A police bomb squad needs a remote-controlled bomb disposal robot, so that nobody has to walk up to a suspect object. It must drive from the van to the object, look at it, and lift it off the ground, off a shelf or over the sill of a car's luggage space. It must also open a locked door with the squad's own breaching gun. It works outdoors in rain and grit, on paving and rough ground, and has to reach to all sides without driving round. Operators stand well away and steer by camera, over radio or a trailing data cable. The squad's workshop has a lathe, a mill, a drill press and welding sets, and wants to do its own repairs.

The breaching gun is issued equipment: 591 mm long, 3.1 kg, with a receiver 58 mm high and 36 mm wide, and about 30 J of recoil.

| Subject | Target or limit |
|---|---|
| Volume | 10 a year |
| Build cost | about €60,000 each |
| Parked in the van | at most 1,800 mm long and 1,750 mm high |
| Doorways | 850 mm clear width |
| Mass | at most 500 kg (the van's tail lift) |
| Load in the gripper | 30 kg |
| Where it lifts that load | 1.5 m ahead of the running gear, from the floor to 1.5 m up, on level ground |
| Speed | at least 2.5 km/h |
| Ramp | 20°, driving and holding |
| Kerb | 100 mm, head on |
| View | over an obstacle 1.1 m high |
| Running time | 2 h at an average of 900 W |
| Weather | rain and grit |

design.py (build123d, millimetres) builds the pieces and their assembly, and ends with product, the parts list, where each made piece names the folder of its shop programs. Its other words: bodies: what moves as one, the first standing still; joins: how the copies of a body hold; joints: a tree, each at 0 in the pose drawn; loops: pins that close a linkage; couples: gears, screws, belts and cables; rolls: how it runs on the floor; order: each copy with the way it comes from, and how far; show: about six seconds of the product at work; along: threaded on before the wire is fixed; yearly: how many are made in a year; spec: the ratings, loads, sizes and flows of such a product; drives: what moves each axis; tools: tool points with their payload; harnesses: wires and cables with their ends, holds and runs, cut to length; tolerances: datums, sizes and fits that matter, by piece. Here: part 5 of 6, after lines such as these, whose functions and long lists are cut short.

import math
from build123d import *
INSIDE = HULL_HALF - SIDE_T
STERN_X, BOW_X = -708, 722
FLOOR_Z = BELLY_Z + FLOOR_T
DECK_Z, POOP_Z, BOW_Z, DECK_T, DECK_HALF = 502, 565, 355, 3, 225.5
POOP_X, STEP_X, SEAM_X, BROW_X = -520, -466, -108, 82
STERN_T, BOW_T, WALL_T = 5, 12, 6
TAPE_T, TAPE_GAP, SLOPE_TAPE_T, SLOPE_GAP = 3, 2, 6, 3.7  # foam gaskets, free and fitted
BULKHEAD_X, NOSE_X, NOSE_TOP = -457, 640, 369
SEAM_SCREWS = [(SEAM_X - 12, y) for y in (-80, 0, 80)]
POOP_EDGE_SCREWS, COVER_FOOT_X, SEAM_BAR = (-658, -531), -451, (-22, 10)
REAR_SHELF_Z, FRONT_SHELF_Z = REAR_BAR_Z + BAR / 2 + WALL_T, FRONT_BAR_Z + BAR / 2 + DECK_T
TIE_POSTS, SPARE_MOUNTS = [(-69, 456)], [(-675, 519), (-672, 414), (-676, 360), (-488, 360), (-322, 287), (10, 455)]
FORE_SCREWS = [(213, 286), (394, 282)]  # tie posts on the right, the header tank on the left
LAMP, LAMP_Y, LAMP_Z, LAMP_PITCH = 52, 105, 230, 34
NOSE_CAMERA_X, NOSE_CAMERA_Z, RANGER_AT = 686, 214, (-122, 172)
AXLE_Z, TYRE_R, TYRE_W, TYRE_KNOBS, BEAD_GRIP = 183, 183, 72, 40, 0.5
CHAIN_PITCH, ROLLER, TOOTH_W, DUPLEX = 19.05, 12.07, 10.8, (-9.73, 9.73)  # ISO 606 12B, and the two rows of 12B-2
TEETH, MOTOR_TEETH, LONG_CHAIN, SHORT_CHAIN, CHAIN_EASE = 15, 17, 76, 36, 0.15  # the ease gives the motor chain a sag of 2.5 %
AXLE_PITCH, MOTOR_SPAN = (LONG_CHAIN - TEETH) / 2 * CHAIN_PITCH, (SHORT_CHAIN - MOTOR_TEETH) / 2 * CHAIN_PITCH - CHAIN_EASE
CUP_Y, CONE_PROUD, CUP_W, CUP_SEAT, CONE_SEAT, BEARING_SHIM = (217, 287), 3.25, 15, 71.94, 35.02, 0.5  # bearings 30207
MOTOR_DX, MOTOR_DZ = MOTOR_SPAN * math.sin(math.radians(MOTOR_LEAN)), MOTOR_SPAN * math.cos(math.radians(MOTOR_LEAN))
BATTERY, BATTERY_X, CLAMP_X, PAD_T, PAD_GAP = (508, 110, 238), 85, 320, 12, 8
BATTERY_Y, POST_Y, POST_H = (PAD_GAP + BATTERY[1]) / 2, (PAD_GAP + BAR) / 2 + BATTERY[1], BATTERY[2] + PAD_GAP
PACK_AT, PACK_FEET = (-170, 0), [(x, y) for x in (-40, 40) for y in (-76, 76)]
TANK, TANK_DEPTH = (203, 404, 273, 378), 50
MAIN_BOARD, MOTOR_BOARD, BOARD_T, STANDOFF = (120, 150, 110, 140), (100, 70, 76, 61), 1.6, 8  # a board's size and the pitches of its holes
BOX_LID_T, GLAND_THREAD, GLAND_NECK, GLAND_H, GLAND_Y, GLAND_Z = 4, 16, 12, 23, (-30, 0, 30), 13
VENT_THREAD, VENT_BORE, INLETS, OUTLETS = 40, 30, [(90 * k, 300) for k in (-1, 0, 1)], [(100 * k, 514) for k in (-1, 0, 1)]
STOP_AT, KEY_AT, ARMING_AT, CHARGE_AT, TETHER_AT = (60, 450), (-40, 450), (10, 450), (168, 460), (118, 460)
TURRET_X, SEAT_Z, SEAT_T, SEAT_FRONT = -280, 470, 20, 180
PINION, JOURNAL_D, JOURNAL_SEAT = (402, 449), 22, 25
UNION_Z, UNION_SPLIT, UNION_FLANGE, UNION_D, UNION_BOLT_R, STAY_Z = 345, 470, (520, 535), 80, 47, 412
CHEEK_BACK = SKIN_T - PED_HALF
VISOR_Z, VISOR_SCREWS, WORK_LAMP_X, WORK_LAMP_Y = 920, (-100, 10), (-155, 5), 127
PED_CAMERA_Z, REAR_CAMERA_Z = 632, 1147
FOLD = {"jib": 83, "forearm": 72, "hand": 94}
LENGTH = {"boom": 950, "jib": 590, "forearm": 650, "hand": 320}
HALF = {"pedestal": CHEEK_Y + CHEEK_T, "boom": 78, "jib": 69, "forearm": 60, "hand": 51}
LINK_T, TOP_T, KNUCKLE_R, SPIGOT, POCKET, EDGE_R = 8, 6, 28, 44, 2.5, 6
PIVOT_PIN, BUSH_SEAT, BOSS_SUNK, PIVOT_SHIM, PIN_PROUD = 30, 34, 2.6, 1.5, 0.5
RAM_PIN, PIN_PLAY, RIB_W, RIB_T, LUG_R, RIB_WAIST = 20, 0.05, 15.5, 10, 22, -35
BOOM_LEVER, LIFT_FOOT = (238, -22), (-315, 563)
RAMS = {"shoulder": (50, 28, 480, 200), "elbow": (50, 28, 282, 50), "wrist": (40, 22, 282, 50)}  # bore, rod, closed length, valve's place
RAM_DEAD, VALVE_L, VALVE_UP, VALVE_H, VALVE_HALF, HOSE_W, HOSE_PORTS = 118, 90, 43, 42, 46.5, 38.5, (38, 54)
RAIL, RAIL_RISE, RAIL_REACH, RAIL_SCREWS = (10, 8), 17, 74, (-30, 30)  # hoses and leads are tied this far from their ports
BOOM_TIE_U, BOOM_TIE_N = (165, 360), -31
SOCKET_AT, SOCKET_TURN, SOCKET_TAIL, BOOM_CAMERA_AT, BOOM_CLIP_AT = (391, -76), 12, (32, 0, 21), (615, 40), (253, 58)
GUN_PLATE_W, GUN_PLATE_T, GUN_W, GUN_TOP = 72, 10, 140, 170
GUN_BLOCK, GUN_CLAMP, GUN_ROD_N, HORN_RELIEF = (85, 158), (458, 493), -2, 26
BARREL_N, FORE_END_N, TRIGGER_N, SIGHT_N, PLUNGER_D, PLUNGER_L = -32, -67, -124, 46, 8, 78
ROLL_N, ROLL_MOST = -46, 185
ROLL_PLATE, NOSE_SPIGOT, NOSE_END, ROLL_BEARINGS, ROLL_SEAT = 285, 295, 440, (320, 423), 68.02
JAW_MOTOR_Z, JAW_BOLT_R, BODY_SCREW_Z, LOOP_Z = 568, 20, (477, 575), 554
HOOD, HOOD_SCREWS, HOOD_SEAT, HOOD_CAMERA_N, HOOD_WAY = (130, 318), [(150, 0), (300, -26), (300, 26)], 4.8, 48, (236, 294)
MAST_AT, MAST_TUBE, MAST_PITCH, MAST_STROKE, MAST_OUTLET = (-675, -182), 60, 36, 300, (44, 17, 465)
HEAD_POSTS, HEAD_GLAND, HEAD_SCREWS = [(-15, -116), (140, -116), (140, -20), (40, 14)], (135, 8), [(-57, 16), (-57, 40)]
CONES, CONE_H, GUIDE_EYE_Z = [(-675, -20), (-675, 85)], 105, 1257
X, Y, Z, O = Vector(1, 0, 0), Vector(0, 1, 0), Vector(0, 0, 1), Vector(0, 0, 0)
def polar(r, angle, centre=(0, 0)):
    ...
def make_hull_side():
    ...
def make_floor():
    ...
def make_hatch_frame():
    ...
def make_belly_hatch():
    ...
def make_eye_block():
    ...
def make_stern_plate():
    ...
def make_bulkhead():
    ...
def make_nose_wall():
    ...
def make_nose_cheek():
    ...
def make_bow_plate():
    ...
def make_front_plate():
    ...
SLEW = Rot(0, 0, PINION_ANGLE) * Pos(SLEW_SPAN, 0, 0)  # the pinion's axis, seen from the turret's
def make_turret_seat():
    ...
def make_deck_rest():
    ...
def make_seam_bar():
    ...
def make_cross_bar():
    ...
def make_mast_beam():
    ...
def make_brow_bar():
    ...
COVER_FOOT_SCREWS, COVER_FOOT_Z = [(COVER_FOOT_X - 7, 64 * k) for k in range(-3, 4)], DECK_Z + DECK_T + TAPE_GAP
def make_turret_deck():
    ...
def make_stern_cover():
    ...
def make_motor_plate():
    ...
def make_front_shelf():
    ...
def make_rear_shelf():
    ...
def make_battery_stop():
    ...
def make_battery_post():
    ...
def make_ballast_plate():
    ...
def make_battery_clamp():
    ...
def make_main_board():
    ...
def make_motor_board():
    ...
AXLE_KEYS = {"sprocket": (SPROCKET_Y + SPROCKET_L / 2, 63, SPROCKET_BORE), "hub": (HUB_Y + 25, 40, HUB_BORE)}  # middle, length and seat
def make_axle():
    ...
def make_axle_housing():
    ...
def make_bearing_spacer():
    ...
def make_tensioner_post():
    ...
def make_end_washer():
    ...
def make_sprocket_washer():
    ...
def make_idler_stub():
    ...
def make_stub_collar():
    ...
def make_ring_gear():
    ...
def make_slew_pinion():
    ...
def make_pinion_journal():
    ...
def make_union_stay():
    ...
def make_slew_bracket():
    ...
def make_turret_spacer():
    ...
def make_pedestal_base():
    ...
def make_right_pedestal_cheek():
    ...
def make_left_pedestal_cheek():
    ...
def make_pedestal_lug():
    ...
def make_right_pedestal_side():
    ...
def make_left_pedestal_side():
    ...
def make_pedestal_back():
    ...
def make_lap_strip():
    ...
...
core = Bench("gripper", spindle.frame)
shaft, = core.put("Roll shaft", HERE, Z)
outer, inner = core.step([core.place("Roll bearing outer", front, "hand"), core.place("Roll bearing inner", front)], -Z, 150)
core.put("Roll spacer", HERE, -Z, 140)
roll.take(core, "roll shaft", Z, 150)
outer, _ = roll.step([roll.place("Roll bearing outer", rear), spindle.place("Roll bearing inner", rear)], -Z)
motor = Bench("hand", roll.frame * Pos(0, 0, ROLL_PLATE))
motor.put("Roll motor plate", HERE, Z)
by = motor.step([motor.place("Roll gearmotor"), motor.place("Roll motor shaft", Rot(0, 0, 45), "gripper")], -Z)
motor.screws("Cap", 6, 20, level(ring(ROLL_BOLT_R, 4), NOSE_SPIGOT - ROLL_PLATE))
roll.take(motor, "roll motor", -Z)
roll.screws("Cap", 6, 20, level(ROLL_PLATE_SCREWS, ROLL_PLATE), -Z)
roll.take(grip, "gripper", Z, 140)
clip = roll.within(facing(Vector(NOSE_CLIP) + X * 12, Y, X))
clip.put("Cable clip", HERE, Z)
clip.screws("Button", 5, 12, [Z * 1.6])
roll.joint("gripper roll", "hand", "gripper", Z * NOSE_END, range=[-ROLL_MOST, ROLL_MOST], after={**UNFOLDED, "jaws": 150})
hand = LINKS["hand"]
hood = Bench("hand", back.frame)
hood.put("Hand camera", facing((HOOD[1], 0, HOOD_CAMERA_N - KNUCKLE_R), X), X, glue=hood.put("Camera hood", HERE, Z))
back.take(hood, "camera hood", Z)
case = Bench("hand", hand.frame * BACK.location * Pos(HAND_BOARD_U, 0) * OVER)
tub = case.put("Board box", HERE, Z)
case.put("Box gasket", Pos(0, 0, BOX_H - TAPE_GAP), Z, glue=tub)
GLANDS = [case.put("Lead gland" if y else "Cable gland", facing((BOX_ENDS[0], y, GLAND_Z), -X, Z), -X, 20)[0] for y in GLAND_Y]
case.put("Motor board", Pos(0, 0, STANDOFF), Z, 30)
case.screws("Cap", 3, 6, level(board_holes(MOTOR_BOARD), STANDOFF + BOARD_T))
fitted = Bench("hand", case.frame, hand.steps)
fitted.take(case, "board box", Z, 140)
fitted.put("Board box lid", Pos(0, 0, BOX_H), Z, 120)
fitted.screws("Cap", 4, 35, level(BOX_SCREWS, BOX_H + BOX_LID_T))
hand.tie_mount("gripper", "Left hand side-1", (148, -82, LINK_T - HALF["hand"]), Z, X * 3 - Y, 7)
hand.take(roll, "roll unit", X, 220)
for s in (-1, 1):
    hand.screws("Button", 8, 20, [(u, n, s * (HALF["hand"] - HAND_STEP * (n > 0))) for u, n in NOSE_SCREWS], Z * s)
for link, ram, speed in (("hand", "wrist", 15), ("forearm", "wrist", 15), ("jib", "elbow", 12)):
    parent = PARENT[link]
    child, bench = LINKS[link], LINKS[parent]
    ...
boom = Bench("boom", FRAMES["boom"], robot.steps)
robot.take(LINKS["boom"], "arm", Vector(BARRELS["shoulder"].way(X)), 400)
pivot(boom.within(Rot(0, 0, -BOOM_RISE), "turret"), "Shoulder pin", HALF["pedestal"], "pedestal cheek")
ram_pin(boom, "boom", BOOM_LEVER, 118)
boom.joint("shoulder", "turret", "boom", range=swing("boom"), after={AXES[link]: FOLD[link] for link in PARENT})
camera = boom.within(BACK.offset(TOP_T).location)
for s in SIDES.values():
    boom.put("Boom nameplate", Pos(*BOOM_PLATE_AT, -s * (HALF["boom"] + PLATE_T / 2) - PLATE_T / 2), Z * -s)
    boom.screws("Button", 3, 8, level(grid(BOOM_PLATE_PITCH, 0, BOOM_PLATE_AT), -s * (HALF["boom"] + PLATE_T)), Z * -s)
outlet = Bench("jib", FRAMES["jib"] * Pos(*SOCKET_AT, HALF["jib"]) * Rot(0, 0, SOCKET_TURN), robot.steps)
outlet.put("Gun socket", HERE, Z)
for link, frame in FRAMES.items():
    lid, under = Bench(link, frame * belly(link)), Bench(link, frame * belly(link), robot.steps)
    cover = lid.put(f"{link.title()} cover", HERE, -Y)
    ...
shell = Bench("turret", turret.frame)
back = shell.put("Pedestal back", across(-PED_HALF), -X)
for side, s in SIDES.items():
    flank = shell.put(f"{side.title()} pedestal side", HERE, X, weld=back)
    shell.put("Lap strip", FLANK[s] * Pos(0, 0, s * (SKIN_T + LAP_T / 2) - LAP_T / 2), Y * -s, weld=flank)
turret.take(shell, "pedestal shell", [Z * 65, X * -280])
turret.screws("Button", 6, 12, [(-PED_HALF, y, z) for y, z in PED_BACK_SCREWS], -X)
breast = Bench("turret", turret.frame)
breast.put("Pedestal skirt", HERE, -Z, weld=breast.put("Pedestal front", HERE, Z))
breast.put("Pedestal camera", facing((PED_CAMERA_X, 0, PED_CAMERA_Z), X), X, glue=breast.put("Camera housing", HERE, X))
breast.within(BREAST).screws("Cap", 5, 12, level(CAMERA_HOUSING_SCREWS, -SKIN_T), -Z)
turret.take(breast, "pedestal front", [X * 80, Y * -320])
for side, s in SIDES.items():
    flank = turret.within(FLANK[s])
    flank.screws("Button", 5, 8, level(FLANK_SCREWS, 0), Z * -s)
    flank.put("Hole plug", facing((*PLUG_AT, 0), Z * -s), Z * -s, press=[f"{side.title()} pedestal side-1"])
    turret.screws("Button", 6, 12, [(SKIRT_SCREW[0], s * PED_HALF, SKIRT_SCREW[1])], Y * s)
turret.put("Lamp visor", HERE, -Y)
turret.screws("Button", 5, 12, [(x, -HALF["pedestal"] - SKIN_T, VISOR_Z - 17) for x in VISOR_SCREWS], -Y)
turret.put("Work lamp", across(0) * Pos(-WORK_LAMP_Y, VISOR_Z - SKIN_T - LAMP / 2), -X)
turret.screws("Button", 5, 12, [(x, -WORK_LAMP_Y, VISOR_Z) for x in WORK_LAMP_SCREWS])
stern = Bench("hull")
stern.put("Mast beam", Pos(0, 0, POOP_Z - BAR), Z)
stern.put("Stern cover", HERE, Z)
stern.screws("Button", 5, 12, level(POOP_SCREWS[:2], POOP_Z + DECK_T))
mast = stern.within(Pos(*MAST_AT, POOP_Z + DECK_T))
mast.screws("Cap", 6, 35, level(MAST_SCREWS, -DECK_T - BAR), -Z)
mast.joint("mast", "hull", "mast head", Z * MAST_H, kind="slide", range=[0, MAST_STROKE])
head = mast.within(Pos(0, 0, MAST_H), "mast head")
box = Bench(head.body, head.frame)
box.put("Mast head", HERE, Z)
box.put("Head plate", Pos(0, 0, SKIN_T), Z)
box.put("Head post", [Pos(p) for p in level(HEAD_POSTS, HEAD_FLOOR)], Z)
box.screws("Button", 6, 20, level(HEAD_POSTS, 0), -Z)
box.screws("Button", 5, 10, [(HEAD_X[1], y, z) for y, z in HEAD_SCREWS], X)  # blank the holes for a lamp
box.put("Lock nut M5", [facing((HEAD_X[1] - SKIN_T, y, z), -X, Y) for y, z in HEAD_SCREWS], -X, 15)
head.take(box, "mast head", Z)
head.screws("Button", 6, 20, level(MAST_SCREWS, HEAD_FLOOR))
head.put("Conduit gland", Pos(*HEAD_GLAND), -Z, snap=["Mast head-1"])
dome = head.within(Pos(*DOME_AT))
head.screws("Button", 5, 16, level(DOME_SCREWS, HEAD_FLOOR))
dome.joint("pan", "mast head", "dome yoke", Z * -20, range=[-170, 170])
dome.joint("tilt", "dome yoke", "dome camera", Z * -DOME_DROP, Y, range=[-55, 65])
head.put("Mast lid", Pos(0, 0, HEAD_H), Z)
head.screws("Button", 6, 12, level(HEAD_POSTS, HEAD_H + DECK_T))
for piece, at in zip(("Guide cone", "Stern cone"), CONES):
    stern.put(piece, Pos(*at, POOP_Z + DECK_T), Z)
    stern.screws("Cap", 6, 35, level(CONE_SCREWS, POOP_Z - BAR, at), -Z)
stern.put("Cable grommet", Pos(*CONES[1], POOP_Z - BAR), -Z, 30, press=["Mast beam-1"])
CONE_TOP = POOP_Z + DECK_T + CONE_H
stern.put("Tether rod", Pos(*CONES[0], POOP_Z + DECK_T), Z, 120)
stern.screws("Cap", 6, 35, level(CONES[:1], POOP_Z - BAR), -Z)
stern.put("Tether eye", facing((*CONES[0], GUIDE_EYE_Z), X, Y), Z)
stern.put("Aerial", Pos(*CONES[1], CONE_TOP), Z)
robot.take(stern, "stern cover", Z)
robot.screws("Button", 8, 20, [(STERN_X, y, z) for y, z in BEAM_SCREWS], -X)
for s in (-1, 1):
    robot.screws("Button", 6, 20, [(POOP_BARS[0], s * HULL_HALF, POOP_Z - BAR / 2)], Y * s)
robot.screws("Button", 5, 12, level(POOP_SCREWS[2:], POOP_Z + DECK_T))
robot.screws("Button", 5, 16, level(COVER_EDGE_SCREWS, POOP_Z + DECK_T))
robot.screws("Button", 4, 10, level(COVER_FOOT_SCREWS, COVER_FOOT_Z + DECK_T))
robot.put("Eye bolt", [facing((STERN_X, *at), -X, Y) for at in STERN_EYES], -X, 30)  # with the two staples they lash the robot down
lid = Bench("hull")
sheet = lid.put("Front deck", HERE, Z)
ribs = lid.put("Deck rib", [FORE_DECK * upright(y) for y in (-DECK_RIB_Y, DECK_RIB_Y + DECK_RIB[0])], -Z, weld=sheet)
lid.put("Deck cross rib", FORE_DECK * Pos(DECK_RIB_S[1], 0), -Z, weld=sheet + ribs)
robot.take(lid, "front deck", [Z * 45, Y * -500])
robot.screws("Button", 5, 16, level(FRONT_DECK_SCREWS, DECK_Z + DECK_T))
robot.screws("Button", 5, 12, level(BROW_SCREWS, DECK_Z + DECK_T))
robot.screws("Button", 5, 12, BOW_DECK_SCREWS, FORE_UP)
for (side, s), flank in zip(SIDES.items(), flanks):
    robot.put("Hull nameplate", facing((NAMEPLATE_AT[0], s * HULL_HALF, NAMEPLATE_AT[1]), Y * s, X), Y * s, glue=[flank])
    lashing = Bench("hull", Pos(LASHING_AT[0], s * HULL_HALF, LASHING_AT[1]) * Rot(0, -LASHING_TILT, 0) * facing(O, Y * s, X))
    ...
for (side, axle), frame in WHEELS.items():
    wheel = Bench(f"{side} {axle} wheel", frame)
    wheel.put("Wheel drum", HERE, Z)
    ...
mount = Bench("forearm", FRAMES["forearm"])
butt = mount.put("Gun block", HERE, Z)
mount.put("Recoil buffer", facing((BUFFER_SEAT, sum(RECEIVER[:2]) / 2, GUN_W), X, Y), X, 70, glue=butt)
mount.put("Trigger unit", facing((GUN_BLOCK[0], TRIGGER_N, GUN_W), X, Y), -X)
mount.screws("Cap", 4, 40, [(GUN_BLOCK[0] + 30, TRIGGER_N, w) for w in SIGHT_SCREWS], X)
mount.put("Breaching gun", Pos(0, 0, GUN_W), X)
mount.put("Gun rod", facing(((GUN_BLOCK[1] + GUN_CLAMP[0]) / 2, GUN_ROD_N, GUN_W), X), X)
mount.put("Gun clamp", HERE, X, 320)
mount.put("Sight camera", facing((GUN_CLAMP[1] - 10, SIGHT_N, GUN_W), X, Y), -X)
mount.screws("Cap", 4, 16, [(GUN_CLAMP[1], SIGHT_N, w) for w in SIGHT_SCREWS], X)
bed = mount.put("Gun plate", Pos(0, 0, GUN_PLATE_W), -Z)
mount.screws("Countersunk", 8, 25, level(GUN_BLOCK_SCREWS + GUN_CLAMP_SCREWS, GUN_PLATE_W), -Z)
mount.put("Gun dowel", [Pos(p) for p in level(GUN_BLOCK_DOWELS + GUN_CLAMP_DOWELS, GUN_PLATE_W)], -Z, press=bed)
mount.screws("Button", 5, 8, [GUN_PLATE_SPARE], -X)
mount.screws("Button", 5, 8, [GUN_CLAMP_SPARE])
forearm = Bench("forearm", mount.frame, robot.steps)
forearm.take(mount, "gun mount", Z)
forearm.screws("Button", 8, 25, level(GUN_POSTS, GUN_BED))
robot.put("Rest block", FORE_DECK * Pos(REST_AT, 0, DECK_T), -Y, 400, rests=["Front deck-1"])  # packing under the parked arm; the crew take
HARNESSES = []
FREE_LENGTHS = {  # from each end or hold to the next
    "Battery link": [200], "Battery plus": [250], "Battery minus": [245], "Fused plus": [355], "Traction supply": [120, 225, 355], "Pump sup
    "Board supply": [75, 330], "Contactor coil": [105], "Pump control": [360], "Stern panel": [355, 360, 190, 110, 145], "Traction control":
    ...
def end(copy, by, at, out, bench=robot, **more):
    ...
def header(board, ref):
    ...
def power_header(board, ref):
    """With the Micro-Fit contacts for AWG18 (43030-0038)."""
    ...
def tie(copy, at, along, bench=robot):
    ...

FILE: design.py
def wall_tie(s, x, above):
    return tie(POST[s, x], (x, s * (INSIDE - 12), dict(TIE_POSTS + FORE_SCREWS)[x] + above), X)


def fork(at, along):
    return {"at": list(at), "along": listed(along)}


def harness(name, after, ends, runs, cover=None, **content):
    """A run names its ends, and lists its holds and points in between. The first has the cover, and the others a sleeve."""
    holds, lengths, laid = {}, iter(FREE_LENGTHS.get(name, ())), []
    for run in runs:
        via = []
        for k, stop in enumerate(run):
            if isinstance(stop, dict):
                key = next((key for key, known in holds.items() if known == stop), f"hold {len(holds) + 1}")
                holds[key], stop = stop, key
            via += [list(stop)] if not isinstance(stop, str) else [stop, next(lengths, 0)] if k < len(run) - 1 else [stop]
        laid.append({"via": via, "cover": "sleeve" if laid else cover} if cover else via)
    HARNESSES.append({"name": name, "after": after, "ends": ends, "holds": holds, "runs": laid, **content})


def wires(a, b, table, first=1):
    """From the pins of a, counted from first, to those of b; a row is (net, wire, amps) or None."""
    return [[row[0], f"{a}.{first + k}", f"{b}.{k + 1}", *row[1:]] for k, row in enumerate(table) if row]


def lead(name, after, a, b, via, table, cover=None):
    harness(name, after, {"a": a, "b": b}, [["a", *via, "b"]], cover, wires=wires("a", "b", table))


def cable(name, after, a, b, via, **kind):
    harness(name, after, {"a": a, "b": b}, [["a", *via, "b"]], cables=[{"from": "a", "to": "b", **kind}])


def signals(nets, size="AWG22", amps=0.5):
    colours = iter(["white", "yellow", "green", "blue", "orange", "violet"])
    return [None if net == "-" else (net, f"{size} {'black' if net == 'GND' else 'red' if net in ('VT', 'VA', '+24V') else next(colours)}", amps) for net in nets.split()]


def coax(net, a, pin, b, other=3):
    """A video line, with its screen on the next pin at each end."""
    cores = [[net, str(pin), str(other), "white", 0.02], ["GND", str(pin + 1), str(other + 1), "black", 0.02]]
    return {"kind": "flexible micro coax 75 ohm", "d": 1.8, "from": a, "to": b, "cores": cores}


def heavy(nets, amps, size=16):
    return [(net, f"{size} mm2 silicone {'black' if net in ('GND', 'M-') else 'red'}", amps) for net in nets.split()]


def can_pair(a, pin, b, other, screen="SCREEN"):
    rows = (("CANH", "white"), ("CANL", "brown"), (screen, "black"))
    cores = [[net, str(pin + k), str(other + k), colour, 0.1] for k, (net, colour) in enumerate(rows)]
    return {"kind": "2x0.14 screened twisted pair robot cable", "d": 4, "from": a, "to": b, "cores": cores}


def encoder_pairs(axis, b, other):
    rows = zip(f"+5V GND {axis}_CLOCK+ {axis}_CLOCK- {axis}_DATA- {axis}_DATA+ GND>SCREEN".split(), "brown white green yellow pink grey black".split())
    cores = [[net, str(1 + k), str(other + k), colour, 0.1] for k, (net, colour) in enumerate(rows)]
    return {"kind": "3x2x0.08 screened twisted pair robot cable", "d": 3.5, "from": "encoder", "to": b, "cores": cores}


def motor_wires(axis, amps):
    size = "AWG18" if amps > 6 else "AWG20"
    return signals(f"VA {axis}_BRAKE", "AWG26 flex", 0.3) + [(f"{axis}1", f"{size} flex brown", amps), (f"{axis}2", f"{size} flex grey", amps)]


def motor_lead(name, after, node, axis, amps, motor, via, cover):
    """Power and encoder leave a motor board by plugs of their own, and meet at the first hold."""
    power, encoder = {"A": ("J2", "J4"), "B": ("J3", "J5")}[axis]
    threaded = {"fitted_in_place": node == HAND_NODE}
    ends = {"power": power_header(node, power) | threaded, "encoder": header(node, encoder) | threaded, "motor": motor}
    harness(name, after, ends, [[*via, "motor"], ["power", via[0]], ["encoder", via[0]]], cover,
            wires=wires("power", "motor", motor_wires(axis, amps)), cables=[encoder_pairs(axis, "motor", 5)])


MAIN, HULL_NODE, HAND_NODE, CONTACTOR, FUSES, TRACTION = "Main board-1", "Motor board-1", "Motor board-2", "Main contactor-1", "Fuse box-1", "Traction controller-1"
HULL_OPEN, TURRET_OPEN, TERMINAL_Z = "Radio-1", "Foot pin-1", REAR_SHELF_Z + 17


def pole(battery, y):
    return end(f"Battery-{battery}", "ring M8", (BATTERY_X + 25, (2 * battery - 3) * BATTERY_Y + y, FLOOR_Z + BATTERY[2] + 6), X, row=Z)


lead("Battery link", HULL_OPEN, pole(1, 32), pole(2, -32), [(185, 0, 368)], heavy("MID", 130, 25))
lead("Battery plus", HULL_OPEN, pole(2, 32), end(FUSES, "screw", (126, 196, 410), X), [(215, 140, 385)], heavy("B+", 130, 25))
lead("Battery minus", HULL_OPEN, pole(1, -32), end(CONTACTOR, "screw", (116, -189, 410), X), [(210, -138, 385)], heavy("GND", 130, 25))
lead("Fused plus", HULL_OPEN, end(FUSES, "screw", (78, 178, 416), -Y), end(CONTACTOR, "screw", (78, -164, 416), Y), [(78, 0, 395)], heavy("FUSED", 130, 25))
lead("Traction supply", HULL_OPEN, end(CONTACTOR, "screw", (36, -184, 432), -X, row=Y, pitch=12), end(TRACTION, "screw", (-565, -115, TERMINAL_Z), -Y, row=X, pitch=12),
     [(-25, -183, 445), wall_tie(-1, -69, 14), (-130, -198, 482), TIES["traction"], (-470, -198, 484), (-530, -190, 512)], heavy("VD GND", 126, 25))
lead("Pump supply", HULL_OPEN, end(CONTACTOR, "screw", (60, -184, 398), -Z, row=X, pitch=12), end("Power pack-1", "screw", (-50, -30, 264), -Y, row=X, pitch=12),
     [(55, -180, 310), (10, -160, 270), (-45, -110, 264)], heavy("VD GND", 60, 25))
harness("Board supply", HULL_OPEN, {"board": header(MAIN, "J1"), "minus": end(CONTACTOR, "ferrule", (60, -164, 440), Y), "fuse": end(FUSES, "spade 6.3", (70, 178, 440), -Y)},
        [["board", (46, -128, 456), "minus"], ["board", (48, -105, 465), (70, -60, 462), (70, 120, 445), "fuse"]],
        wires=wires("board", "fuse", [("VBAT", "AWG18 orange", 4.3)]) + wires("board", "minus", [("GND", "AWG18 black", 4.3)], 2))
lead("Contactor coil", HULL_OPEN, header(MAIN, "J3"), end(CONTACTOR, "lead", (46, -164, 418), Y), [(0, -125, 445), (35, -145, 420)], signals("STOP COIL"))
lead("Pump control", HULL_OPEN, header(MAIN, "J4"), end("Power pack-1", "lead", (-85, -30, 264), -Y), [(-22, -135, 445), (-35, -168, 400), (-80, -140, 280)], signals("STOP GND PUMP PRESSURE"), "sleeve")
STERN_FORK = fork((-560, -60, 450), Y)
PANEL = {name: end(f"Contact block-{k}", "ferrule", (-661, *at), X, row=Z, pitch=12) for k, (name, at) in enumerate((("stop", STOP_AT), ("key", KEY_AT), ("arming", ARMING_AT)), 1)}
harness("Stern panel", HULL_OPEN, {"board": header(MAIN, "J2"), **PANEL},
        [["board", (0, -130, 470), (-100, -168, 480), TIES["stern"], (-460, -168, 478), (-530, -130, 450), STERN_FORK, (-600, 55, 450), "stop"], [STERN_FORK, (-590, -35, 450), "key"],
         [STERN_FORK, (-595, 5, 450), "arming"]], "sleeve",
        wires=wires("board", "arming", signals("ARMED STOP", amps=1)) + wires("board", "stop", signals("STOP +24V", amps=1.5), 3) + wires("board", "key", signals("+24V VBAT", "AWG20", 4.3), 5))
harness("Traction control", HULL_OPEN, {"a": header(MAIN, "J5"), "b": end(TRACTION, "JST XH 6", (-521, -95, 513), X, row=Y)},
        [["a", (-50, -125, 470), (-110, -145, 482), TIES["control"], (-380, -140, 480), (-470, -100, 490), "b"]], "sleeve",
        wires=wires("a", "b", signals("+24V GND STOP")), cables=[can_pair("a", 4, "b", 4, "GND>SCREEN")])
harness("Radio", HULL_OPEN, {"a": header(MAIN, "J6"), "b": end("Radio-1", "JST XH 7", (-534, 100, 512), X, row=Y)},
        [["a", (-65, -80, 470), (-75, 120, 480), (-130, 178, 482), TIES["radio"], (-430, 178, 484), (-490, 110, 500), "b"]], "sleeve",
        wires=wires("a", "b", signals("+24V GND TX RX CONSENT")), cables=[coax("VIDEO", "a", 6, "b", 6)])
cable("Aerial", "@stern cover", end("Radio-1", "SMA", (-628, 85, 518), -X, fitted_in_place=True), end("Aerial-1", "lead", (*CONES[1], CONE_TOP - 15), -Z), [(-668, 85, 528), (*CONES[1], 570)], kind="coax", d=2.8)
cable("Tether", HULL_OPEN, end("Tether socket-1", "RJ45", (STERN_X + 16, *TETHER_AT), X, row=Y), end("Radio-1", "RJ45", (-585, 124, 520), Y, row=X),
      [(-615, 140, 462), (-585, 190, 485)], kind="slim Cat6 patch cable", d=3.8)
CHARGE_FORK = fork((10, 140, 462), X)
harness("Charge", HULL_OPEN, {"socket": end("Charge socket-1", "screw", (STERN_X + 16, *CHARGE_AT), X, row=Z, pitch=8), "fuse": end(FUSES, "spade 6.3", (52, 178, 440), -Y),
                              "minus": end(CONTACTOR, "ferrule", (80, -164, 440), Y)},
        [["socket", (-560, 168, 458), (-470, 160, 482), (-330, 160, 484), TIES["charge"], (-90, 146, 476), CHARGE_FORK], [CHARGE_FORK, (42, 130, 448), "fuse"],
         [CHARGE_FORK, (74, 90, 470), (76, -110, 462), "minus"]], "sleeve",
        wires=wires("socket", "fuse", heavy("CHARGE", 12, 2.5)) + wires("socket", "minus", heavy("GND", 12, 2.5), 2))
DRIVE_WIRES = heavy("M+ M-", 63, 10) + signals("BRAKE+ BRAKE- +5V GND ENC1 ENC2")
lead("Right drive motor", HULL_OPEN, end(TRACTION, "screw", (-521, -20, TERMINAL_Z), X, row=Y, pitch=7), end("Drive gearmotor-1", "lead", (MOTOR_DX - AXLE_PITCH, 90, AXLE_Z + MOTOR_DZ + 50.5), Z),
     [(-482, 0, 490), (-490, 60, 460)], DRIVE_WIRES, "sleeve")
lead("Left drive motor", HULL_OPEN, end(TRACTION, "screw", (-612, -115, TERMINAL_Z), -Y, row=X, pitch=7), end("Drive gearmotor-2", "lead", (-MOTOR_DX - AXLE_PITCH, -90, AXLE_Z + MOTOR_DZ + 50.5), Z),
     [(-595, -178, 505), (-590, -170, 460), (-620, -110, 452)], DRIVE_WIRES, "sleeve")


def bus_wires(rail, amps):
    return [(net, f"AWG18 flex {colour}", amps / 2) for net, colour in ((rail, "red"), (rail, "red"), ("GND", "black"), ("GND", "black"))]

def bus_feed(name, rail, amps, breaker_z, socket, node, runs):
    """Power from a breaker and data from the main board meet on the way to a node."""
    ends = {"breaker": end(CONTACTOR, "ferrule", (102, -164, breaker_z), Y, row=X, pitch=5), "board": header(MAIN, socket), "node": node}
    harness(name, HULL_OPEN, ends, runs, "sleeve", wires=wires("breaker", "node", bus_wires(rail, amps)), cables=[can_pair("board", 1, "node", 5, "GND>SCREEN")])


HULL_FORK = fork((-40, 35, 465), Y - X)
bus_feed("Hull bus", "VD_HULL>VD", 8.8, 440, "J8", power_header(HULL_NODE, "J1"),
         [["breaker", (98, -70, 445), (30, -10, 462), HULL_FORK, (-98, 75, 445), "node"], ["board", (32, -38, 458), (-10, 5, 465), HULL_FORK]])
motor_lead("Slew motor", HULL_OPEN, HULL_NODE, "A", 6.3, end("Slew gearmotor-1", "lead", (TURRET_X + SLEW.position.X + 38, SLEW.position.Y, 280), X), [TIES["slew"], (-220, 100, 300)], "sleeve")
MAST_FORK = wall_tie(1, -69, 10)
harness("Mast", HULL_OPEN, {"motor": header(HULL_NODE, "J3"), "encoder": header(HULL_NODE, "J5"), "dome": header(MAIN, "J11"),
                            "column": end("Mast column-1", "Micro-Fit 2x8", (*MAST_AT, POOP_Z + DECK_T), -Z, row=X)},
        [[MAST_FORK, (-130, 202, 482), TIES["mast"], (-480, 198, 486), (-540, 198, 525), (-640, 185, 530), (-672, 100, 490), (-672, -140, 490), "column"],
         ["motor", (-88, 125, 425), (-45, 175, 450), MAST_FORK], ["encoder", (-85, 135, 425), (-35, 160, 445), (-25, 190, 462), MAST_FORK], ["dome", (20, 40, 470), (10, 170, 472), MAST_FORK]], "sleeve",
        wires=wires("motor", "column", motor_wires("B", 2)[2:], 3) + wires("column", "dome", signals("+24V GND"), 10),
        cables=[encoder_pairs("B", "column", 3), can_pair("dome", 3, "column", 12, "GND>SCREEN"), coax("V_MAST", "column", 15, "dome", 6)])
GLAND = {"by": "Conduit gland-1", "at": head.at(*HEAD_GLAND, -12), "along": [0, 0, 1]}
harness("Mast loop", "Dome base-1", {"a": end("Mast column-1", "lead", MAST_OUTLET, -Z, mast), "b": end("Dome base-1", "JST XH 7", O, Z, dome, row=X, fitted_in_place=True)},
        [["a", (-622, -160, 850), (-570, -120, 730), (-530, -90, 810), (-535, -165, 1000), GLAND], [GLAND, head.at(95, -38, 30), "b"]], "conduit 12",
        wires=wires("a", "b", signals("+24V GND", "AWG22 flex")), cables=[can_pair("a", 3, "b", 3), coax("V_MAST", "a", 6, "b", 6)])
NOSE_FORK, NOSE_FACE = TIES["nose"], NOSE_X + WALL_T
harness("Nose", "Motor chain-2", {"board": header(MAIN, "J9"), "right": end("Nose lamp-1", "JST XH 2", (NOSE_FACE, -LAMP_Y, LAMP_Z), -X, row=Z),
                            "left": end("Nose lamp-2", "JST XH 2", (NOSE_FACE, LAMP_Y, LAMP_Z), -X, row=Z),
                            "camera": end("Nose camera-1", "JST XH 4", (NOSE_FACE, 0, NOSE_CAMERA_Z), -X, row=Z),
                            "ranger": end("Range sensor-1", "JST XH 3", (NOSE_FACE, *RANGER_AT), -X, row=Z)},
        [["board", (62, -40, 450), (74, -130, 440), (130, -150, 370), (160, -185, 310), wall_tie(-1, 213, 9), wall_tie(-1, 394, 9), (600, -200, 280), NOSE_FORK], [NOSE_FORK, (616, -120, 250), "right"],
         [NOSE_FORK, (620, -100, 268), (616, 80, 245), "left"], [NOSE_FORK, (612, -90, 258), (616, -15, 220), "camera"], [NOSE_FORK, (626, -130, 250), (614, -120, 190), "ranger"]], "sleeve",
        wires=wires("board", "right", signals("+24V NOSE")) + wires("board", "left", signals("+24V NOSE"), 3)
        + wires("board", "camera", signals("+24V GND"), 5) + wires("board", "ranger", signals("+24V GND RANGE"), 9), cables=[coax("V_NOSE", "board", 7, "camera")])

# Oil and current enter the turret through the rotary union, so that nothing is twisted.
CAMERA_SUPPLY, LAMP_WIRES, TRIGGER_WIRES = signals("VT GND", "AWG26 flex", 0.4), signals("VT WORK", "AWG26 flex", 0.7), signals("TRIGGER+ TRIGGER-", "AWG24 flex", 1)


def union_side(by, angle, z):
    out = Vector(*polar(1, angle))
    return end("Union housing-1", by, out * (UNION_D - 1) / 2 + (TURRET_X, 0, z), out)


def union_top(by, x, y):
    return end("Union rotor-1", by, (x, y, UNION_FLANGE[1]), Z, turret)


harness("Slip ring", HULL_OPEN, {"board": header(MAIN, "J10"), "trigger": header(MAIN, "J12"), "ring": union_side("lead", -20, 400)},
        [["ring", TIES["turret"], (-85, -22, 430), (-75, -25, 462), "board"], [TIES["turret"], (-85, -15, 430), (-65, 0, 462), "trigger"]], "sleeve",
        wires=wires("board", "ring", LAMP_WIRES + CAMERA_SUPPLY) + wires("ring", "trigger", TRIGGER_WIRES, 15),
        cables=[coax(f"V_{name}", "board", 5 + 2 * k, "ring", 5 + 2 * k) for k, name in enumerate(("FRONT", "REAR", "BOOM", "SIGHT", "HAND"))])
PEDESTAL_TIE = TIES["pedestal"]
harness("Turret", "Rear camera-1", {"ring": {**union_top("M12 12", -20, -37), "after": "@pedestal"}, "lamp": end("Work lamp-1", "lead", (-147, LAMP / 2 - WORK_LAMP_Y, 882), Y, turret),
                                    "front": end("Pedestal camera-1", "JST XH 4", (PED_CAMERA_X - 45, 0, PED_CAMERA_Z), -X, turret, row=Y),
                                    "rear": end("Rear camera-1", "lead", (CHEEK_BACK - 26, -92, REAR_CAMERA_Z - 22), -Z, turret)},
        [["ring", (-315, -50, 630), (-392, -66, 730), PEDESTAL_TIE],
         [PEDESTAL_TIE, (-396, -62, 900), (-424, -62, 902), "lamp"], [PEDESTAL_TIE, (-405, -68, 895), (-424, -88, 940), (-430, -92, 1040), "rear"],
         [PEDESTAL_TIE, (-360, -68, 850), TIES["breast"], (-190, -30, 640), "front"]], "braid",
        wires=wires("ring", "lamp", LAMP_WIRES) + wires("ring", "front", CAMERA_SUPPLY, 3) + wires("ring", "rear", CAMERA_SUPPLY, 7),
        cables=[coax("V_FRONT", "ring", 5, "front"), coax("V_REAR", "ring", 9, "rear")])


def valve(axis, by, w, onward, up=VALVE_UP):
    """A port on a cylinder's valve block, toward its foot or onward. It is plugged while the cylinder hangs in the open, before a link closes round it."""
    barrel = BARRELS[axis]
    return end(barrel.copy, by, (RAMS[barrel.ram][3] + VALVE_L * onward, up, w), X if onward else -X, barrel, after=f"@{axis} cylinder")


def rail_tie(axis, rail, onward, bundle):
    copy, seat = BARRELS[axis].rails[rail]
    return {**tie(copy, ((VALVE_L / 2 + RAIL_REACH) * (1 if onward else -1), RAIL_RISE + bundle / 2, 0), X, seat), "after": f"@{axis} cylinder"}


def trigger_port(by, back):
    out = Vector(0, *polar(1, -20))
    return end("Trigger unit-1", by, Vector(GUN_BLOCK[0] - back, TRIGGER_N, GUN_W) + out * 26, out, forearm)


def over_pivot(link, w, r=52):
    """The way from a link's parent under its boss."""
    parent = PARENT[link]
    return [LINKS[parent].at(LENGTH[parent] - 100, 32 - r, w), LINKS[link].at(*polar(r, FOLD[link] / 2 - 90), w), LINKS[link].at(100, 40 - r, w)]


def under_boss(link, w, r):
    """The way from a tie rail in a link's parent under its boss and over its lever, to the next rail."""
    parent = PARENT[link]
    return [LINKS[parent].at(LENGTH[parent] - 75, -5, w), LINKS[link].at(*polar(r, FOLD[link] / 2 - 90), w), LINKS[link].at(80, 8, w)]


def inline(bench, at, out, mates):
    """One half of a plug pair that lies in a link."""
    return {"by": "M8 4", "at": bench.at(at), "out": bench.way(out), "body": bench.body, "mates": mates}


HOSE = {"kind": "black hydraulic micro hose DN4, 400 bar", "d": 8}
cable("Pump hose", "Header tank-1", end("Power pack-1", "fitting", (PACK_AT[0] - 25, -62, 220), -Y), union_side("fitting", -30, 365), [(-185, -135, 270), (-150, -90, 345)], **HOSE)
cable("Tank hose", "Header tank-1", union_side("fitting", 30, 365), end("Header tank-1", "fitting", (TANK[0], INSIDE - TANK_DEPTH / 2, 350), -X), [(-100, 50, 345), (60, 160, 340)], **HOSE)
cable("Feed hose", "Header tank-1", end("Header tank-1", "fitting", (TANK[0], INSIDE - TANK_DEPTH / 2, 290), -X), end("Power pack-1", "fitting", (PACK_AT[0] - 25, 62, 200), Y),
      [(70, 170, 285), (-50, 115, 240), (-150, 125, 190)], kind="black oil hose DN8", d=13)


def hose_ports(axis, onward):
    return [valve(axis, "fitting", HOSE_W, onward, up) for up in HOSE_PORTS]


def hose_pair(name, after, source, axis, via, hose, bundle):
    """Pressure and return go to a cylinder in one burst sleeve, which forks at the ties next to the ports."""
    last, lines = rail_tie(axis, 0, False, bundle), ("pressure", "return")
    ends = {f"{line} {side}": port for side, ports in (("out", source), ("in", hose_ports(axis, False))) for line, port in zip(lines, ports)}
    runs = [[*via, last]] * bool(via) + [[f"{line} out", (*via, last)[0]] for line in lines] + [[last, f"{line} in"] for line in lines]
    harness(name, after, ends, runs, "sleeve", cables=[{"from": f"{line} out", "to": f"{line} in", **hose} for line in lines])


def bus_lead(name, after, source, axis, via):
    harness(name, after, {"a": source, "b": valve(axis, BUS_PLUG, 0, False)}, [["a", *via, rail_tie(axis, 1, False, BUS_D), "b"]], "braid",
            wires=wires("a", "b", bus_wires("VD_ARM", 13.6)), cables=[can_pair("a", 5, "b", 5)])


def box_gland(k):
    """Glue-lined shrink tube makes the bundle round and tight where the gland closes on it."""
    return {"by": GLANDS[k], "at": case.at(BOX_ENDS[0] - GLAND_H + 5, GLAND_Y[k], GLAND_Z), "along": case.way(X)}


THIN_HOSE, PAIR_D, THIN_PAIR_D, BUS_D, BUS_PLUG = {"kind": "black hydraulic micro hose DN3, 400 bar", "d": 6}, 16.6, 12.6, 8.2, "M17 7"
ARM_FORK = fork((-48, 22, 448), -X)
bus_feed("Arm bus", "VD_ARM", 13.6, 420, "J7", union_side("lead", 20, 400),
         [["breaker", (92, -80, 432), (20, -5, 448), ARM_FORK, TIES["bus"], "node"], ["board", (32, -62, 450), (-5, 5, 450), ARM_FORK]])
hose_pair("Turret hoses", TURRET_OPEN, [union_top("fitting", x, -HOSE_W) for x in (22, 2)], "shoulder", [], HOSE, 14)
bus_lead("Turret bus", TURRET_OPEN, union_top("lead", 12, 36), "shoulder", [(-290, 48, 595), (-328, 25, 645)])
RIB_TIES = [tie("Boom rib-1", (u, BOOM_TIE_N, RIB_W + RIB_T + PAIR_D / 2), X, boom) for u in BOOM_TIE_U]
hose_pair("Shoulder hoses", "@elbow cylinder", [{**port, "after": "Shoulder pin-1"} for port in hose_ports("shoulder", True)], "elbow",
          [{**rail_tie("shoulder", 0, True, PAIR_D), "after": "Shoulder pin-1"}, (-300, -HOSE_W, 1020), boom.at(50, -50, HOSE_W),
           RIB_TIES[0], boom.at(BOOM_LEVER[0], 0, HOSE_W), RIB_TIES[1]], HOSE, PAIR_D)
bus_lead("Shoulder bus", "@elbow cylinder", {**valve("shoulder", BUS_PLUG, 0, True), "after": "Shoulder pin-1"}, "elbow",
         [{**rail_tie("shoulder", 1, True, BUS_D), "after": "Shoulder pin-1"}, (-305, 0, 1020), boom.at(45, -35, 0), *[TIES[f"bus {u}"] for u in BOOM_TIE_U]])
for link, a, b in (("jib", "elbow", "wrist"), ("forearm", "wrist", "hand")):
    hose_pair(f"{a.title()} hoses", f"@{b} cylinder", hose_ports(a, True), b, [rail_tie(a, 0, True, THIN_PAIR_D), *under_boss(link, HOSE_W, 35)], THIN_HOSE, THIN_PAIR_D)
    bus_lead(f"{a.title()} bus", f"@{b} cylinder", valve(a, BUS_PLUG, 0, True), b, [rail_tie(a, 1, True, BUS_D), *under_boss(link, 0, 34)])

harness("Hand bus", HAND_NODE, {"a": valve("hand", BUS_PLUG, 0, True), "b": {**power_header(HAND_NODE, "J1"), "fitted_in_place": True}},
        [["a", rail_tie("hand", 1, True, BUS_D), *under_boss("hand", 0, 34), box_gland(1)], [box_gland(1), "b"]], "braid",
        wires=wires("a", "b", bus_wires("VD_ARM>VD", 10.4)), cables=[can_pair("a", 5, "b", 5)])
BOOM_PAIR, HAND_PAIR = (500, -105, 48), (205, -92, 22)
for name, after, camera, pair, via in (
        ("Boom camera", "Boom camera-1", end("Boom camera-1", "lead", (BOOM_CAMERA_AT[0], KNUCKLE_R, BOOM_CAMERA_AT[1]), -Y, boom), inline(boom, BOOM_PAIR, X, "Arm cameras.boom"),
         [boom.at(BOOM_CAMERA_AT[0], 6, 44), boom.at(618, -40, 60), boom.at(600, -100, 52)]),
        ("Hand camera", "@camera hood", end("Hand camera-1", "lead", (HOOD[1] - 54, HOOD_CAMERA_N, 0), -X, hand), inline(hand, HAND_PAIR, X, "Arm cameras.hand"),
         [hand.at(246, 40, 0), hand.at(256, 28, 0), hand.at(275, 26, 0), hand.at(283, 12, 4), hand.at(279, -14, 26), hand.at(272, -46, 37), hand.at(262, -85, 26)])):
    harness(name, after, {"a": camera, "b": pair}, [["a", *via, "b"]], "sleeve", wires=wires("a", "b", CAMERA_SUPPLY), cables=[coax(f"V_{name.split()[0].upper()}", "a", 3, "b")])
harness("Arm cameras", "Gun socket-1", {"ring": union_top("M12 17", -18, 37), "boom": inline(boom, BOOM_PAIR, -X, "Boom camera.b"), "hand": inline(hand, HAND_PAIR, -X, "Hand camera.b"),
                                        "gun": end("Gun socket-1", "solder", (*SOCKET_AT, HALF["jib"] - LINK_T), -Z, LINKS["jib"], row=X, pitch=2)},
        [["ring", (-315, 55, 630), (-380, 68, 760), TIES["cheek"], (-350, 60, 1010), boom.at(70, -55, -60), boom.at(BOOM_LEVER[0], -60, -62), TIES["boom side"], boom.at(580, -10, -60), TIES["boom"], *over_pivot("jib", -52),
          TIES["jib"], *over_pivot("forearm", -46), TIES["forearm"], *over_pivot("hand", -35), hand.at(110, -70, -30), hand.at(125, -92, 5), "hand"],
         [TIES["boom side"], boom.at(385, -85, -45), boom.at(400, -105, 25), "boom"],
         [TIES["jib"], LINKS["jib"].at(450, 16, -25), LINKS["jib"].at(455, 16, 30), TIES["gun"], LINKS["jib"].at(405, -58, 50), "gun"]], "braid",
        wires=wires("ring", "boom", CAMERA_SUPPLY) + wires("ring", "hand", CAMERA_SUPPLY, 5) + wires("ring", "gun", CAMERA_SUPPLY + TRIGGER_WIRES, 9),
        cables=[coax("V_BOOM", "ring", 3, "boom"), coax("V_HAND", "ring", 7, "hand"), coax("V_SIGHT", "ring", 13, "gun", 5)])
harness("Mount loop", "@gun mount", {"a": end("Gun socket-1", "lead", SOCKET_TAIL, X, outlet), "b": trigger_port("M8 6", 45)},
        [["a", (700, -105, 1075), (750, -125, 1040), (745, -118, 1000), "b"]], "grey braid", wires=wires("a", "b", CAMERA_SUPPLY + TRIGGER_WIRES), cables=[coax("V_SIGHT", "a", 5, "b", 5)])
harness("Sight camera", "@gun mount", {"a": trigger_port("M8 4", 22), "b": end("Sight camera-1", "lead", (GUN_CLAMP[1] - 56, 34, GUN_W), -X, forearm)},
        [["a", forearm.at(72, -5, GUN_W - 30), forearm.at(128, 20, GUN_W - 20), *[tie("Gun rod-1", (u, GUN_ROD_N + 7.5, GUN_W), X, forearm) for u in (198, 368)], "b"]], "sleeve",
        wires=wires("a", "b", CAMERA_SUPPLY), cables=[coax("V_SIGHT", "a", 3, "b")])
motor_lead("Roll motor", HAND_NODE, HAND_NODE, "B", 3, end("Roll gearmotor-1", "lead", (ROLL_PLATE - ROLL_MOTOR_L + 40, ROLL_N - 29, 0), -Y, hand),
           [box_gland(2), hand.at(70, -12, 34), hand.at(108, -52, 33), hand.at(125, -88, 12), hand.at(148, -98, 0)], "shrink")
CLIP = {"by": "Cable clip-1", "at": clip.at(-12, 0, 5), "along": hand.way(X)}
motor_lead("Gripper loop", HAND_NODE, HAND_NODE, "A", 6.7, end("Grip gearmotor-1", "lead", (LOOP_Z, ROLL_N - 26, 0), -Y, hand),
           [box_gland(0), hand.at(70, -12, -31), hand.at(100, -52, -31), {**TIES["gripper"], "after": "@roll unit"}, hand.at(235, -101, LOOP_W), hand.at(295, -117, LOOP_W), hand.at(345, -118, LOOP_W),
            CLIP, hand.at(480, -180, -10), hand.at(580, -165, 0)], "grey braid")


def copies(piece, shape):
    return [place * shape for place in PLACES[piece]]


if __name__ == "__main__":
    assembly = Compound(children=[
        *copies("Floor", make_floor()),  # Floor
        *copies("Battery stop", make_battery_stop()),  # Battery stop
        *copies("Hull side", make_hull_side()),  # Hull side
        *copies("Bulkhead", make_bulkhead()),  # Bulkhead
        *copies("Nose wall", make_nose_wall()),  # Nose wall
        *copies("Nose cheek", make_nose_cheek()),  # Nose cheek
        *copies("Bow plate", make_bow_plate()),  # Bow plate
        *copies("Stern plate", make_stern_plate()),  # Stern plate
        *copies("Turret seat", make_turret_seat()),  # Turret seat
        *copies("Deck rest", make_deck_rest()),  # Deck rest
        *copies("Seam bar", make_seam_bar()),  # Seam bar
        *copies("Hatch frame", make_hatch_frame()),  # Hatch frame
        *copies("Eye block", make_eye_block()),  # Eye block
        *copies("Drain valve", make_drain_valve()),  # Drain valve
        *copies("Vent plug", make_vent_plug()),  # Vent plug
        *copies("Vent nut", make_panel_nut(VENT_THREAD, 46)),  # Vent nut
        *copies("Brow bar", make_brow_bar()),  # Brow bar
        *copies("Idler stub", make_idler_stub()),  # Idler stub
        *copies("Stub collar", make_stub_collar()),  # Stub collar
        *copies("Countersunk screw M12x30, thread lock", make_screw("Countersunk", 12, 30)),  # Countersunk screw M12x30, thread lock
        *copies("Tie post", make_standoff(6, 10, 20)),  # Tie post
        *copies("Button screw M6x20, thread lock", make_screw("Button", 6, 20)),  # Button screw M6x20, thread lock
        *copies("Axle housing", make_axle_housing()),  # Axle housing
        *copies("Axle bearing cup", make_axle_bearing_cup()),  # Axle bearing cup
        *copies("Axle bearing cone", make_axle_bearing_cone()),  # Axle bearing cone
        *copies("Axle seal", make_axle_seal()),  # Axle seal
        *copies("Axle", make_axle()),  # Axle
        *copies("Bearing spacer", make_bearing_spacer()),  # Bearing spacer
        *copies("Sprocket key", make_key(*AXLE_KEYS["sprocket"][1:])),  # Sprocket key
        *copies("Hub key", make_key(*AXLE_KEYS["hub"][1:])),  # Hub key
        *copies("Axle sprocket", make_axle_sprocket()),  # Axle sprocket
        *copies("Rear sprocket", make_rear_sprocket()),  # Rear sprocket
        *copies("Motor sprocket", make_motor_sprocket()),  # Motor sprocket
        *copies("Sprocket washer", make_sprocket_washer()),  # Sprocket washer
        *copies("End washer", make_end_washer()),  # End washer
        *copies("Countersunk screw M10x25, thread lock", make_screw("Countersunk", 10, 25)),  # Countersunk screw M10x25, thread lock
        *copies("Bearing shim", make_washer(35.1, 45, BEARING_SHIM)),  # Bearing shim
        *copies("Axle chain", make_chain(LONG_CHAIN, TEETH, AXLE_PITCH)),  # Axle chain
        *copies("Motor plate", make_motor_plate()),  # Motor plate
        *copies("Motor shim", make_motor_shim()),  # Motor shim
        *copies("Drive gearmotor", make_drive_gearmotor()),  # Drive gearmotor
        *copies("Drive shaft", make_drive_shaft()),  # Drive shaft
        *copies("Cap screw M10x25, thread lock", make_screw("Cap", 10, 25)),  # Cap screw M10x25, thread lock
        *copies("Button screw M8x20, thread lock", make_screw("Button", 8, 20)),  # Button screw M8x20, thread lock
        *copies("Motor chain", make_chain(SHORT_CHAIN, MOTOR_TEETH, MOTOR_SPAN, DUPLEX)),  # Motor chain
        *copies("Nose lamp", make_nose_lamp()),  # Nose lamp
        *copies("Range sensor", make_range_sensor()),  # Range sensor
        *copies("Cap screw M5x12, thread lock", make_screw("Cap", 5, 12)),  # Cap screw M5x12, thread lock
        *copies("Nose camera", make_nose_camera()),  # Nose camera
        *copies("Button screw M6x16, thread lock", make_screw("Button", 6, 16)),  # Button screw M6x16, thread lock
        *copies("Front plate", make_front_plate()),  # Front plate
        *copies("Cap screw M6x16, thread lock", make_screw("Cap", 6, 16)),  # Cap screw M6x16, thread lock
        *copies("Bumper", make_bumper()),  # Bumper
        *copies("Slewing outer ring", make_slewing_outer_ring()),  # Slewing outer ring
        *copies("Slewing inner ring", make_slewing_inner_ring()),  # Slewing inner ring
        *copies("Cap screw M8x35, thread lock", make_screw("Cap", 8, 35)),  # Cap screw M8x35, thread lock
        *copies("Ring gear", make_ring_gear()),  # Ring gear
        *copies("Cap screw M8x65, thread lock", make_screw("Cap", 8, 65)),  # Cap screw M8x65, thread lock
        *copies("Slew bracket", make_slew_bracket()),  # Slew bracket
        *copies("Slew gearmotor", make_slew_gearmotor()),  # Slew gearmotor
        *copies("Slew shaft", make_slew_shaft()),  # Slew shaft
        *copies("Cap screw M6x25, thread lock", make_screw("Cap", 6, 25)),  # Cap screw M6x25, thread lock
        *copies("Slew pinion", make_slew_pinion()),  # Slew pinion
        *copies("Pinion journal", make_pinion_journal()),  # Pinion journal
        *copies("Cap screw M6x45, thread lock", make_screw("Cap", 6, 45)),  # Cap screw M6x45, thread lock
        *copies("Pinion bush", make_washer(JOURNAL_D, JOURNAL_SEAT, SEAT_T)),  # Pinion bush
        *copies("Union stay", make_union_stay()),  # Union stay
        *copies("Union housing", make_union_housing()),  # Union housing
        *copies("Union rotor", make_union_rotor()),  # Union rotor
        *copies("Cap screw M5x20, thread lock", make_screw("Cap", 5, 20)),  # Cap screw M5x20, thread lock
        *copies("Button screw M6x12, thread lock", make_screw("Button", 6, 12)),  # Button screw M6x12, thread lock
        *copies("Slew dowel", make_dowel(10, 30)),  # Slew dowel
        *copies("Tensioner post", make_tensioner_post()),  # Tensioner post
        *copies("Chain rider", make_chain_rider()),  # Chain rider
        *copies("Washer M10", make_washer(10.5, 20, 2)),  # Washer M10
        *copies("Hexagon screw M10x35, thread lock", make_hexagon_screw(10, 16, 35)),  # Hexagon screw M10x35, thread lock
        *copies("Power pack", make_power_pack()),  # Power pack
        *copies("Belly hatch", make_belly_hatch()),  # Belly hatch
        *copies("Hatch gasket", make_hatch_gasket()),  # Hatch gasket
        *copies("Header tank", make_header_tank()),  # Header tank
        *copies("Battery post", make_battery_post()),  # Battery post
        *copies("Ballast plate", make_ballast_plate()),  # Ballast plate
        *copies("Battery pad", make_battery_pad()),  # Battery pad
        *copies("Battery", make_battery()),  # Battery
        *copies("Battery clamp", make_battery_clamp()),  # Battery clamp
        *copies("Charge socket", make_panel_socket()),  # Charge socket
        *copies("Socket nut", make_panel_nut(22, 27)),  # Socket nut
        *copies("Tether socket", make_panel_socket()),  # Tether socket
        *copies("Stop button", make_stop_button()),  # Stop button
        *copies("Contact block", make_contact_block()),  # Contact block
        *copies("Key switch", make_key_switch()),  # Key switch
        *copies("Arming key", make_key_switch()),  # Arming key
        *copies("Cross bar", make_cross_bar()),  # Cross bar
        *copies("Tie mount", make_tie_mount()),  # Tie mount
        *copies("Main contactor", make_main_contactor()),  # Main contactor
        *copies("Fuse box", make_fuse_box()),  # Fuse box
        *copies("Front shelf", make_front_shelf()),  # Front shelf
        *copies("Board post", make_standoff(3, 5.5, STANDOFF, 5)),  # Board post
        *copies("Main board", make_main_board()),  # Main board
        *copies("Cap screw M3x6, thread lock", make_screw("Cap", 3, 6)),  # Cap screw M3x6, thread lock
        *copies("Motor board", make_motor_board()),  # Motor board
        *copies("Button screw M5x12, thread lock", make_screw("Button", 5, 12)),  # Button screw M5x12, thread lock
        *copies("Rear shelf", make_rear_shelf()),  # Rear shelf
        *copies("Button screw M5x16, thread lock", make_screw("Button", 5, 16)),  # Button screw M5x16, thread lock
        *copies("Traction controller", make_traction_controller()),  # Traction controller
        *copies("Cap screw M4x10, thread lock", make_screw("Cap", 4, 10)),  # Cap screw M4x10, thread lock
        *copies("Radio", make_radio()),  # Radio
        *copies("Turret deck", make_turret_deck()),  # Turret deck
        *copies("Button screw M5x20, thread lock", make_screw("Button", 5, 20)),  # Button screw M5x20, thread lock
        *copies("Side gasket", make_side_gasket()),  # Side gasket
        *copies("Slope gasket", make_slope_gasket()),  # Slope gasket
        *copies("Stern gasket", make_cross_gasket(0, STERN_T, TAPE_T)),  # Stern gasket
        *copies("Seam gasket", make_cross_gasket(SEAM_X - 18, SEAM_X + 7, TAPE_T, SEAM_SCREWS)),  # Seam gasket
        *copies("Nose gasket", make_cross_gasket(0, WALL_T, 2 * TAPE_T)),  # Nose gasket
        *copies("Step gasket", make_cross_gasket(COVER_FOOT_X - 12, COVER_FOOT_X - 2, TAPE_T, COVER_FOOT_SCREWS)),  # Step gasket
        *copies("Turret seal", make_turret_seal()),  # Turret seal
        *copies("Turret spacer", make_turret_spacer()),  # Turret spacer
        *copies("Pedestal base", make_pedestal_base()),  # Pedestal base
        *copies("Pedestal lug", make_pedestal_lug()),  # Pedestal lug
        *copies("Right pedestal cheek", make_right_pedestal_cheek()),  # Right pedestal cheek
        *copies("Left pedestal cheek", make_left_pedestal_cheek()),  # Left pedestal cheek
        *copies("Cap screw M8x80, thread lock", make_screw("Cap", 8, 80)),  # Cap screw M8x80, thread lock
        *copies("Shoulder cylinder barrel", make_barrel("shoulder")),  # Shoulder cylinder barrel
        *copies("Shoulder cylinder rod", make_rod("shoulder")),  # Shoulder cylinder rod
        *copies("Foot pin", make_foot_pin()),  # Foot pin
        *copies("Large washer M8", make_washer(8.4, 24, 2)),  # Large washer M8
        *copies("Button screw M8x16, thread lock", make_screw("Button", 8, 16)),  # Button screw M8x16, thread lock
        *copies("Boom boss", make_boom_boss()),  # Boom boss
        *copies("Boom top", make_boom_top()),  # Boom top
        *copies("Boom rib", make_boom_rib()),  # Boom rib
        *copies("Right boom side", make_right_boom_side()),  # Right boom side
        *copies("Left boom side", make_left_boom_side()),  # Left boom side
        *copies("Pivot bush", make_bush(PIVOT_PIN, BUSH_SEAT, 26, 42)),  # Pivot bush
        *copies("Pivot shim", make_washer(30.1, 42, PIVOT_SHIM)),  # Pivot shim
        *copies("Jib boss", make_jib_boss()),  # Jib boss
        *copies("Jib top", make_jib_top()),  # Jib top
        *copies("Jib rib", make_jib_rib()),  # Jib rib
        *copies("Right jib side", make_right_jib_side()),  # Right jib side
        *copies("Left jib side", make_left_jib_side()),  # Left jib side
        *copies("Jib ridge", make_jib_ridge()),  # Jib ridge
        *copies("Forearm boss", make_forearm_boss()),  # Forearm boss
        *copies("Forearm top", make_forearm_top()),  # Forearm top
        *copies("Forearm rib", make_forearm_rib()),  # Forearm rib
        *copies("Right forearm side", make_right_forearm_side()),  # Right forearm side
        *copies("Left forearm side", make_left_forearm_side()),  # Left forearm side
        *copies("Gun post", make_gun_post()),  # Gun post
        *copies("Hand boss", make_hand_boss()),  # Hand boss
        *copies("Hand top", make_hand_top()),  # Hand top
        *copies("Hand rib", make_hand_rib()),  # Hand rib
        *copies("Right hand side", make_right_hand_side()),  # Right hand side
        *copies("Left hand side", make_left_hand_side()),  # Left hand side
        *copies("Gripper base", make_gripper_base()),  # Gripper base
        *copies("Worm bush", make_bush(16, 18, 12, 24)),  # Worm bush
        *copies("Worm foot bush", make_bush(20, 23, 16.5, 30)),  # Worm foot bush
        *copies("Worm case", make_worm_case()),  # Worm case
        *copies("Grip gearmotor", make_grip_gearmotor()),  # Grip gearmotor
        *copies("Grip motor shaft", make_grip_motor_shaft()),  # Grip motor shaft
        *copies("Cap screw M4x45, thread lock", make_screw("Cap", 4, 45)),  # Cap screw M4x45, thread lock
        *copies("Worm", make_worm()),  # Worm
        *copies("Gripper bridge", make_gripper_bridge()),  # Gripper bridge
        *copies("Jaw", make_jaw()),  # Jaw
        *copies("Worm wheel", make_worm_wheel()),  # Worm wheel
        *copies("Clutch hub", make_clutch_hub()),  # Clutch hub
        *copies("Clutch ring", make_clutch_ring()),  # Clutch ring
        *copies("Jaw dowel", make_dowel(8, 45, 4.5)),  # Jaw dowel
        *copies("Jaw pin", make_jaw_pin()),  # Jaw pin
        *copies("Gripper cheek", make_gripper_cheek()),  # Gripper cheek
        *copies("Cheek dowel", make_dowel(4, 16)),  # Cheek dowel
        *copies("Gripper body", make_gripper_body()),  # Gripper body
        *copies("Roll housing", make_roll_housing()),  # Roll housing
        *copies("Roll bearing outer", make_roll_bearing_outer()),  # Roll bearing outer
        *copies("Roll bearing inner", make_roll_bearing_inner()),  # Roll bearing inner
        *copies("Roll shaft", make_roll_shaft()),  # Roll shaft
        *copies("Roll spacer", make_roll_spacer()),  # Roll spacer
        *copies("Roll nut", make_roll_nut()),  # Roll nut
        *copies("Roll motor plate", make_roll_motor_plate()),  # Roll motor plate
        *copies("Roll gearmotor", make_roll_gearmotor()),  # Roll gearmotor
        *copies("Roll motor shaft", make_roll_motor_shaft()),  # Roll motor shaft
        *copies("Cap screw M6x20, thread lock", make_screw("Cap", 6, 20)),  # Cap screw M6x20, thread lock
        *copies("Button screw M5x10, thread lock", make_screw("Button", 5, 10)),  # Button screw M5x10, thread lock
        *copies("Cable clip", make_cable_clip()),  # Cable clip
        *copies("Camera hood", make_camera_hood()),  # Camera hood
        *copies("Hand camera", make_bullet_camera(22, 54)),  # Hand camera
        *copies("Board box", make_board_box()),  # Board box
        *copies("Box gasket", make_box_gasket()),  # Box gasket
        *copies("Cable gland", make_cable_gland(8)),  # Cable gland
        *copies("Lead gland", make_cable_gland(6.4)),  # Lead gland
        *copies("Board box lid", make_board_box_lid()),  # Board box lid
        *copies("Cap screw M4x35, thread lock", make_screw("Cap", 4, 35)),  # Cap screw M4x35, thread lock
        *copies("Wrist cylinder barrel", make_barrel("wrist")),  # Wrist cylinder barrel
        *copies("Tie rail", make_tie_rail()),  # Tie rail
        *copies("Wrist cylinder rod", make_rod("wrist")),  # Wrist cylinder rod
        *copies("Hand cylinder pin", make_hand_cylinder_pin()),  # Hand cylinder pin
        *copies("Dog screw", make_dog_screw()),  # Dog screw
        *copies("Pin washer", make_pin_washer()),  # Pin washer
        *copies("Countersunk screw M6x16, thread lock", make_screw("Countersunk", 6, 16)),  # Countersunk screw M6x16, thread lock
        *copies("Hand pin", make_hand_pin()),  # Hand pin
        *copies("Pivot cap", make_pivot_cap()),  # Pivot cap
        *copies("Cap dowel", make_dowel(4, 10)),  # Cap dowel
        *copies("Forearm cylinder pin", make_forearm_cylinder_pin()),  # Forearm cylinder pin
        *copies("Wrist pin", make_wrist_pin()),  # Wrist pin
        *copies("Jib cylinder pin", make_jib_cylinder_pin()),  # Jib cylinder pin
        *copies("Elbow cylinder barrel", make_barrel("elbow")),  # Elbow cylinder barrel
        *copies("Elbow cylinder rod", make_rod("elbow")),  # Elbow cylinder rod
        *copies("Elbow pin", make_elbow_pin()),  # Elbow pin
        *copies("Boom cylinder pin", make_boom_cylinder_pin()),  # Boom cylinder pin
        *copies("Boom pin washer", make_pin_washer()),  # Boom pin washer
        *copies("Shoulder pin", make_shoulder_pin()),  # Shoulder pin
        *copies("Boom camera", make_boom_camera()),  # Boom camera
        *copies("Boom nameplate", make_boom_nameplate()),  # Boom nameplate
        *copies("Button screw M3x8, thread lock", make_screw("Button", 3, 8)),  # Button screw M3x8, thread lock
        *copies("Gun socket", make_gun_socket()),  # Gun socket
        *copies("Boom cover", make_boom_cover()),  # Boom cover
        *copies("Clinch nut", make_clinch_nut()),  # Clinch nut
        *copies("Jib cover", make_jib_cover()),  # Jib cover
        *copies("Forearm cover", make_forearm_cover()),  # Forearm cover
        *copies("Hand cover", make_hand_cover()),  # Hand cover
        *copies("Pedestal back", make_pedestal_back()),  # Pedestal back
        *copies("Right pedestal side", make_right_pedestal_side()),  # Right pedestal side
        *copies("Lap strip", make_lap_strip()),  # Lap strip
        *copies("Left pedestal side", make_left_pedestal_side()),  # Left pedestal side
        *copies("Pedestal front", make_pedestal_front()),  # Pedestal front
        *copies("Pedestal skirt", make_pedestal_skirt()),  # Pedestal skirt
        *copies("Camera housing", make_camera_housing()),  # Camera housing
        *copies("Pedestal camera", make_bullet_camera(36, 45)),  # Pedestal camera
        *copies("Button screw M5x8, thread lock", make_screw("Button", 5, 8)),  # Button screw M5x8, thread lock
        *copies("Hole plug", make_hole_plug()),  # Hole plug
        *copies("Type plate", make_type_plate()),  # Type plate
        *copies("Drive rivet", make_drive_rivet()),  # Drive rivet
        *copies("Lamp visor", make_lamp_visor()),  # Lamp visor
        *copies("Work lamp", make_work_lamp()),  # Work lamp
        *copies("Rear camera", make_rear_camera()),  # Rear camera
        *copies("Mast beam", make_mast_beam()),  # Mast beam
        *copies("Stern cover", make_stern_cover()),  # Stern cover
        *copies("Mast column", make_mast_column()),  # Mast column
        *copies("Mast tube", make_mast_tube()),  # Mast tube
        *copies("Cap screw M6x35, thread lock", make_screw("Cap", 6, 35)),  # Cap screw M6x35, thread lock
        *copies("Mast head", make_mast_head()),  # Mast head
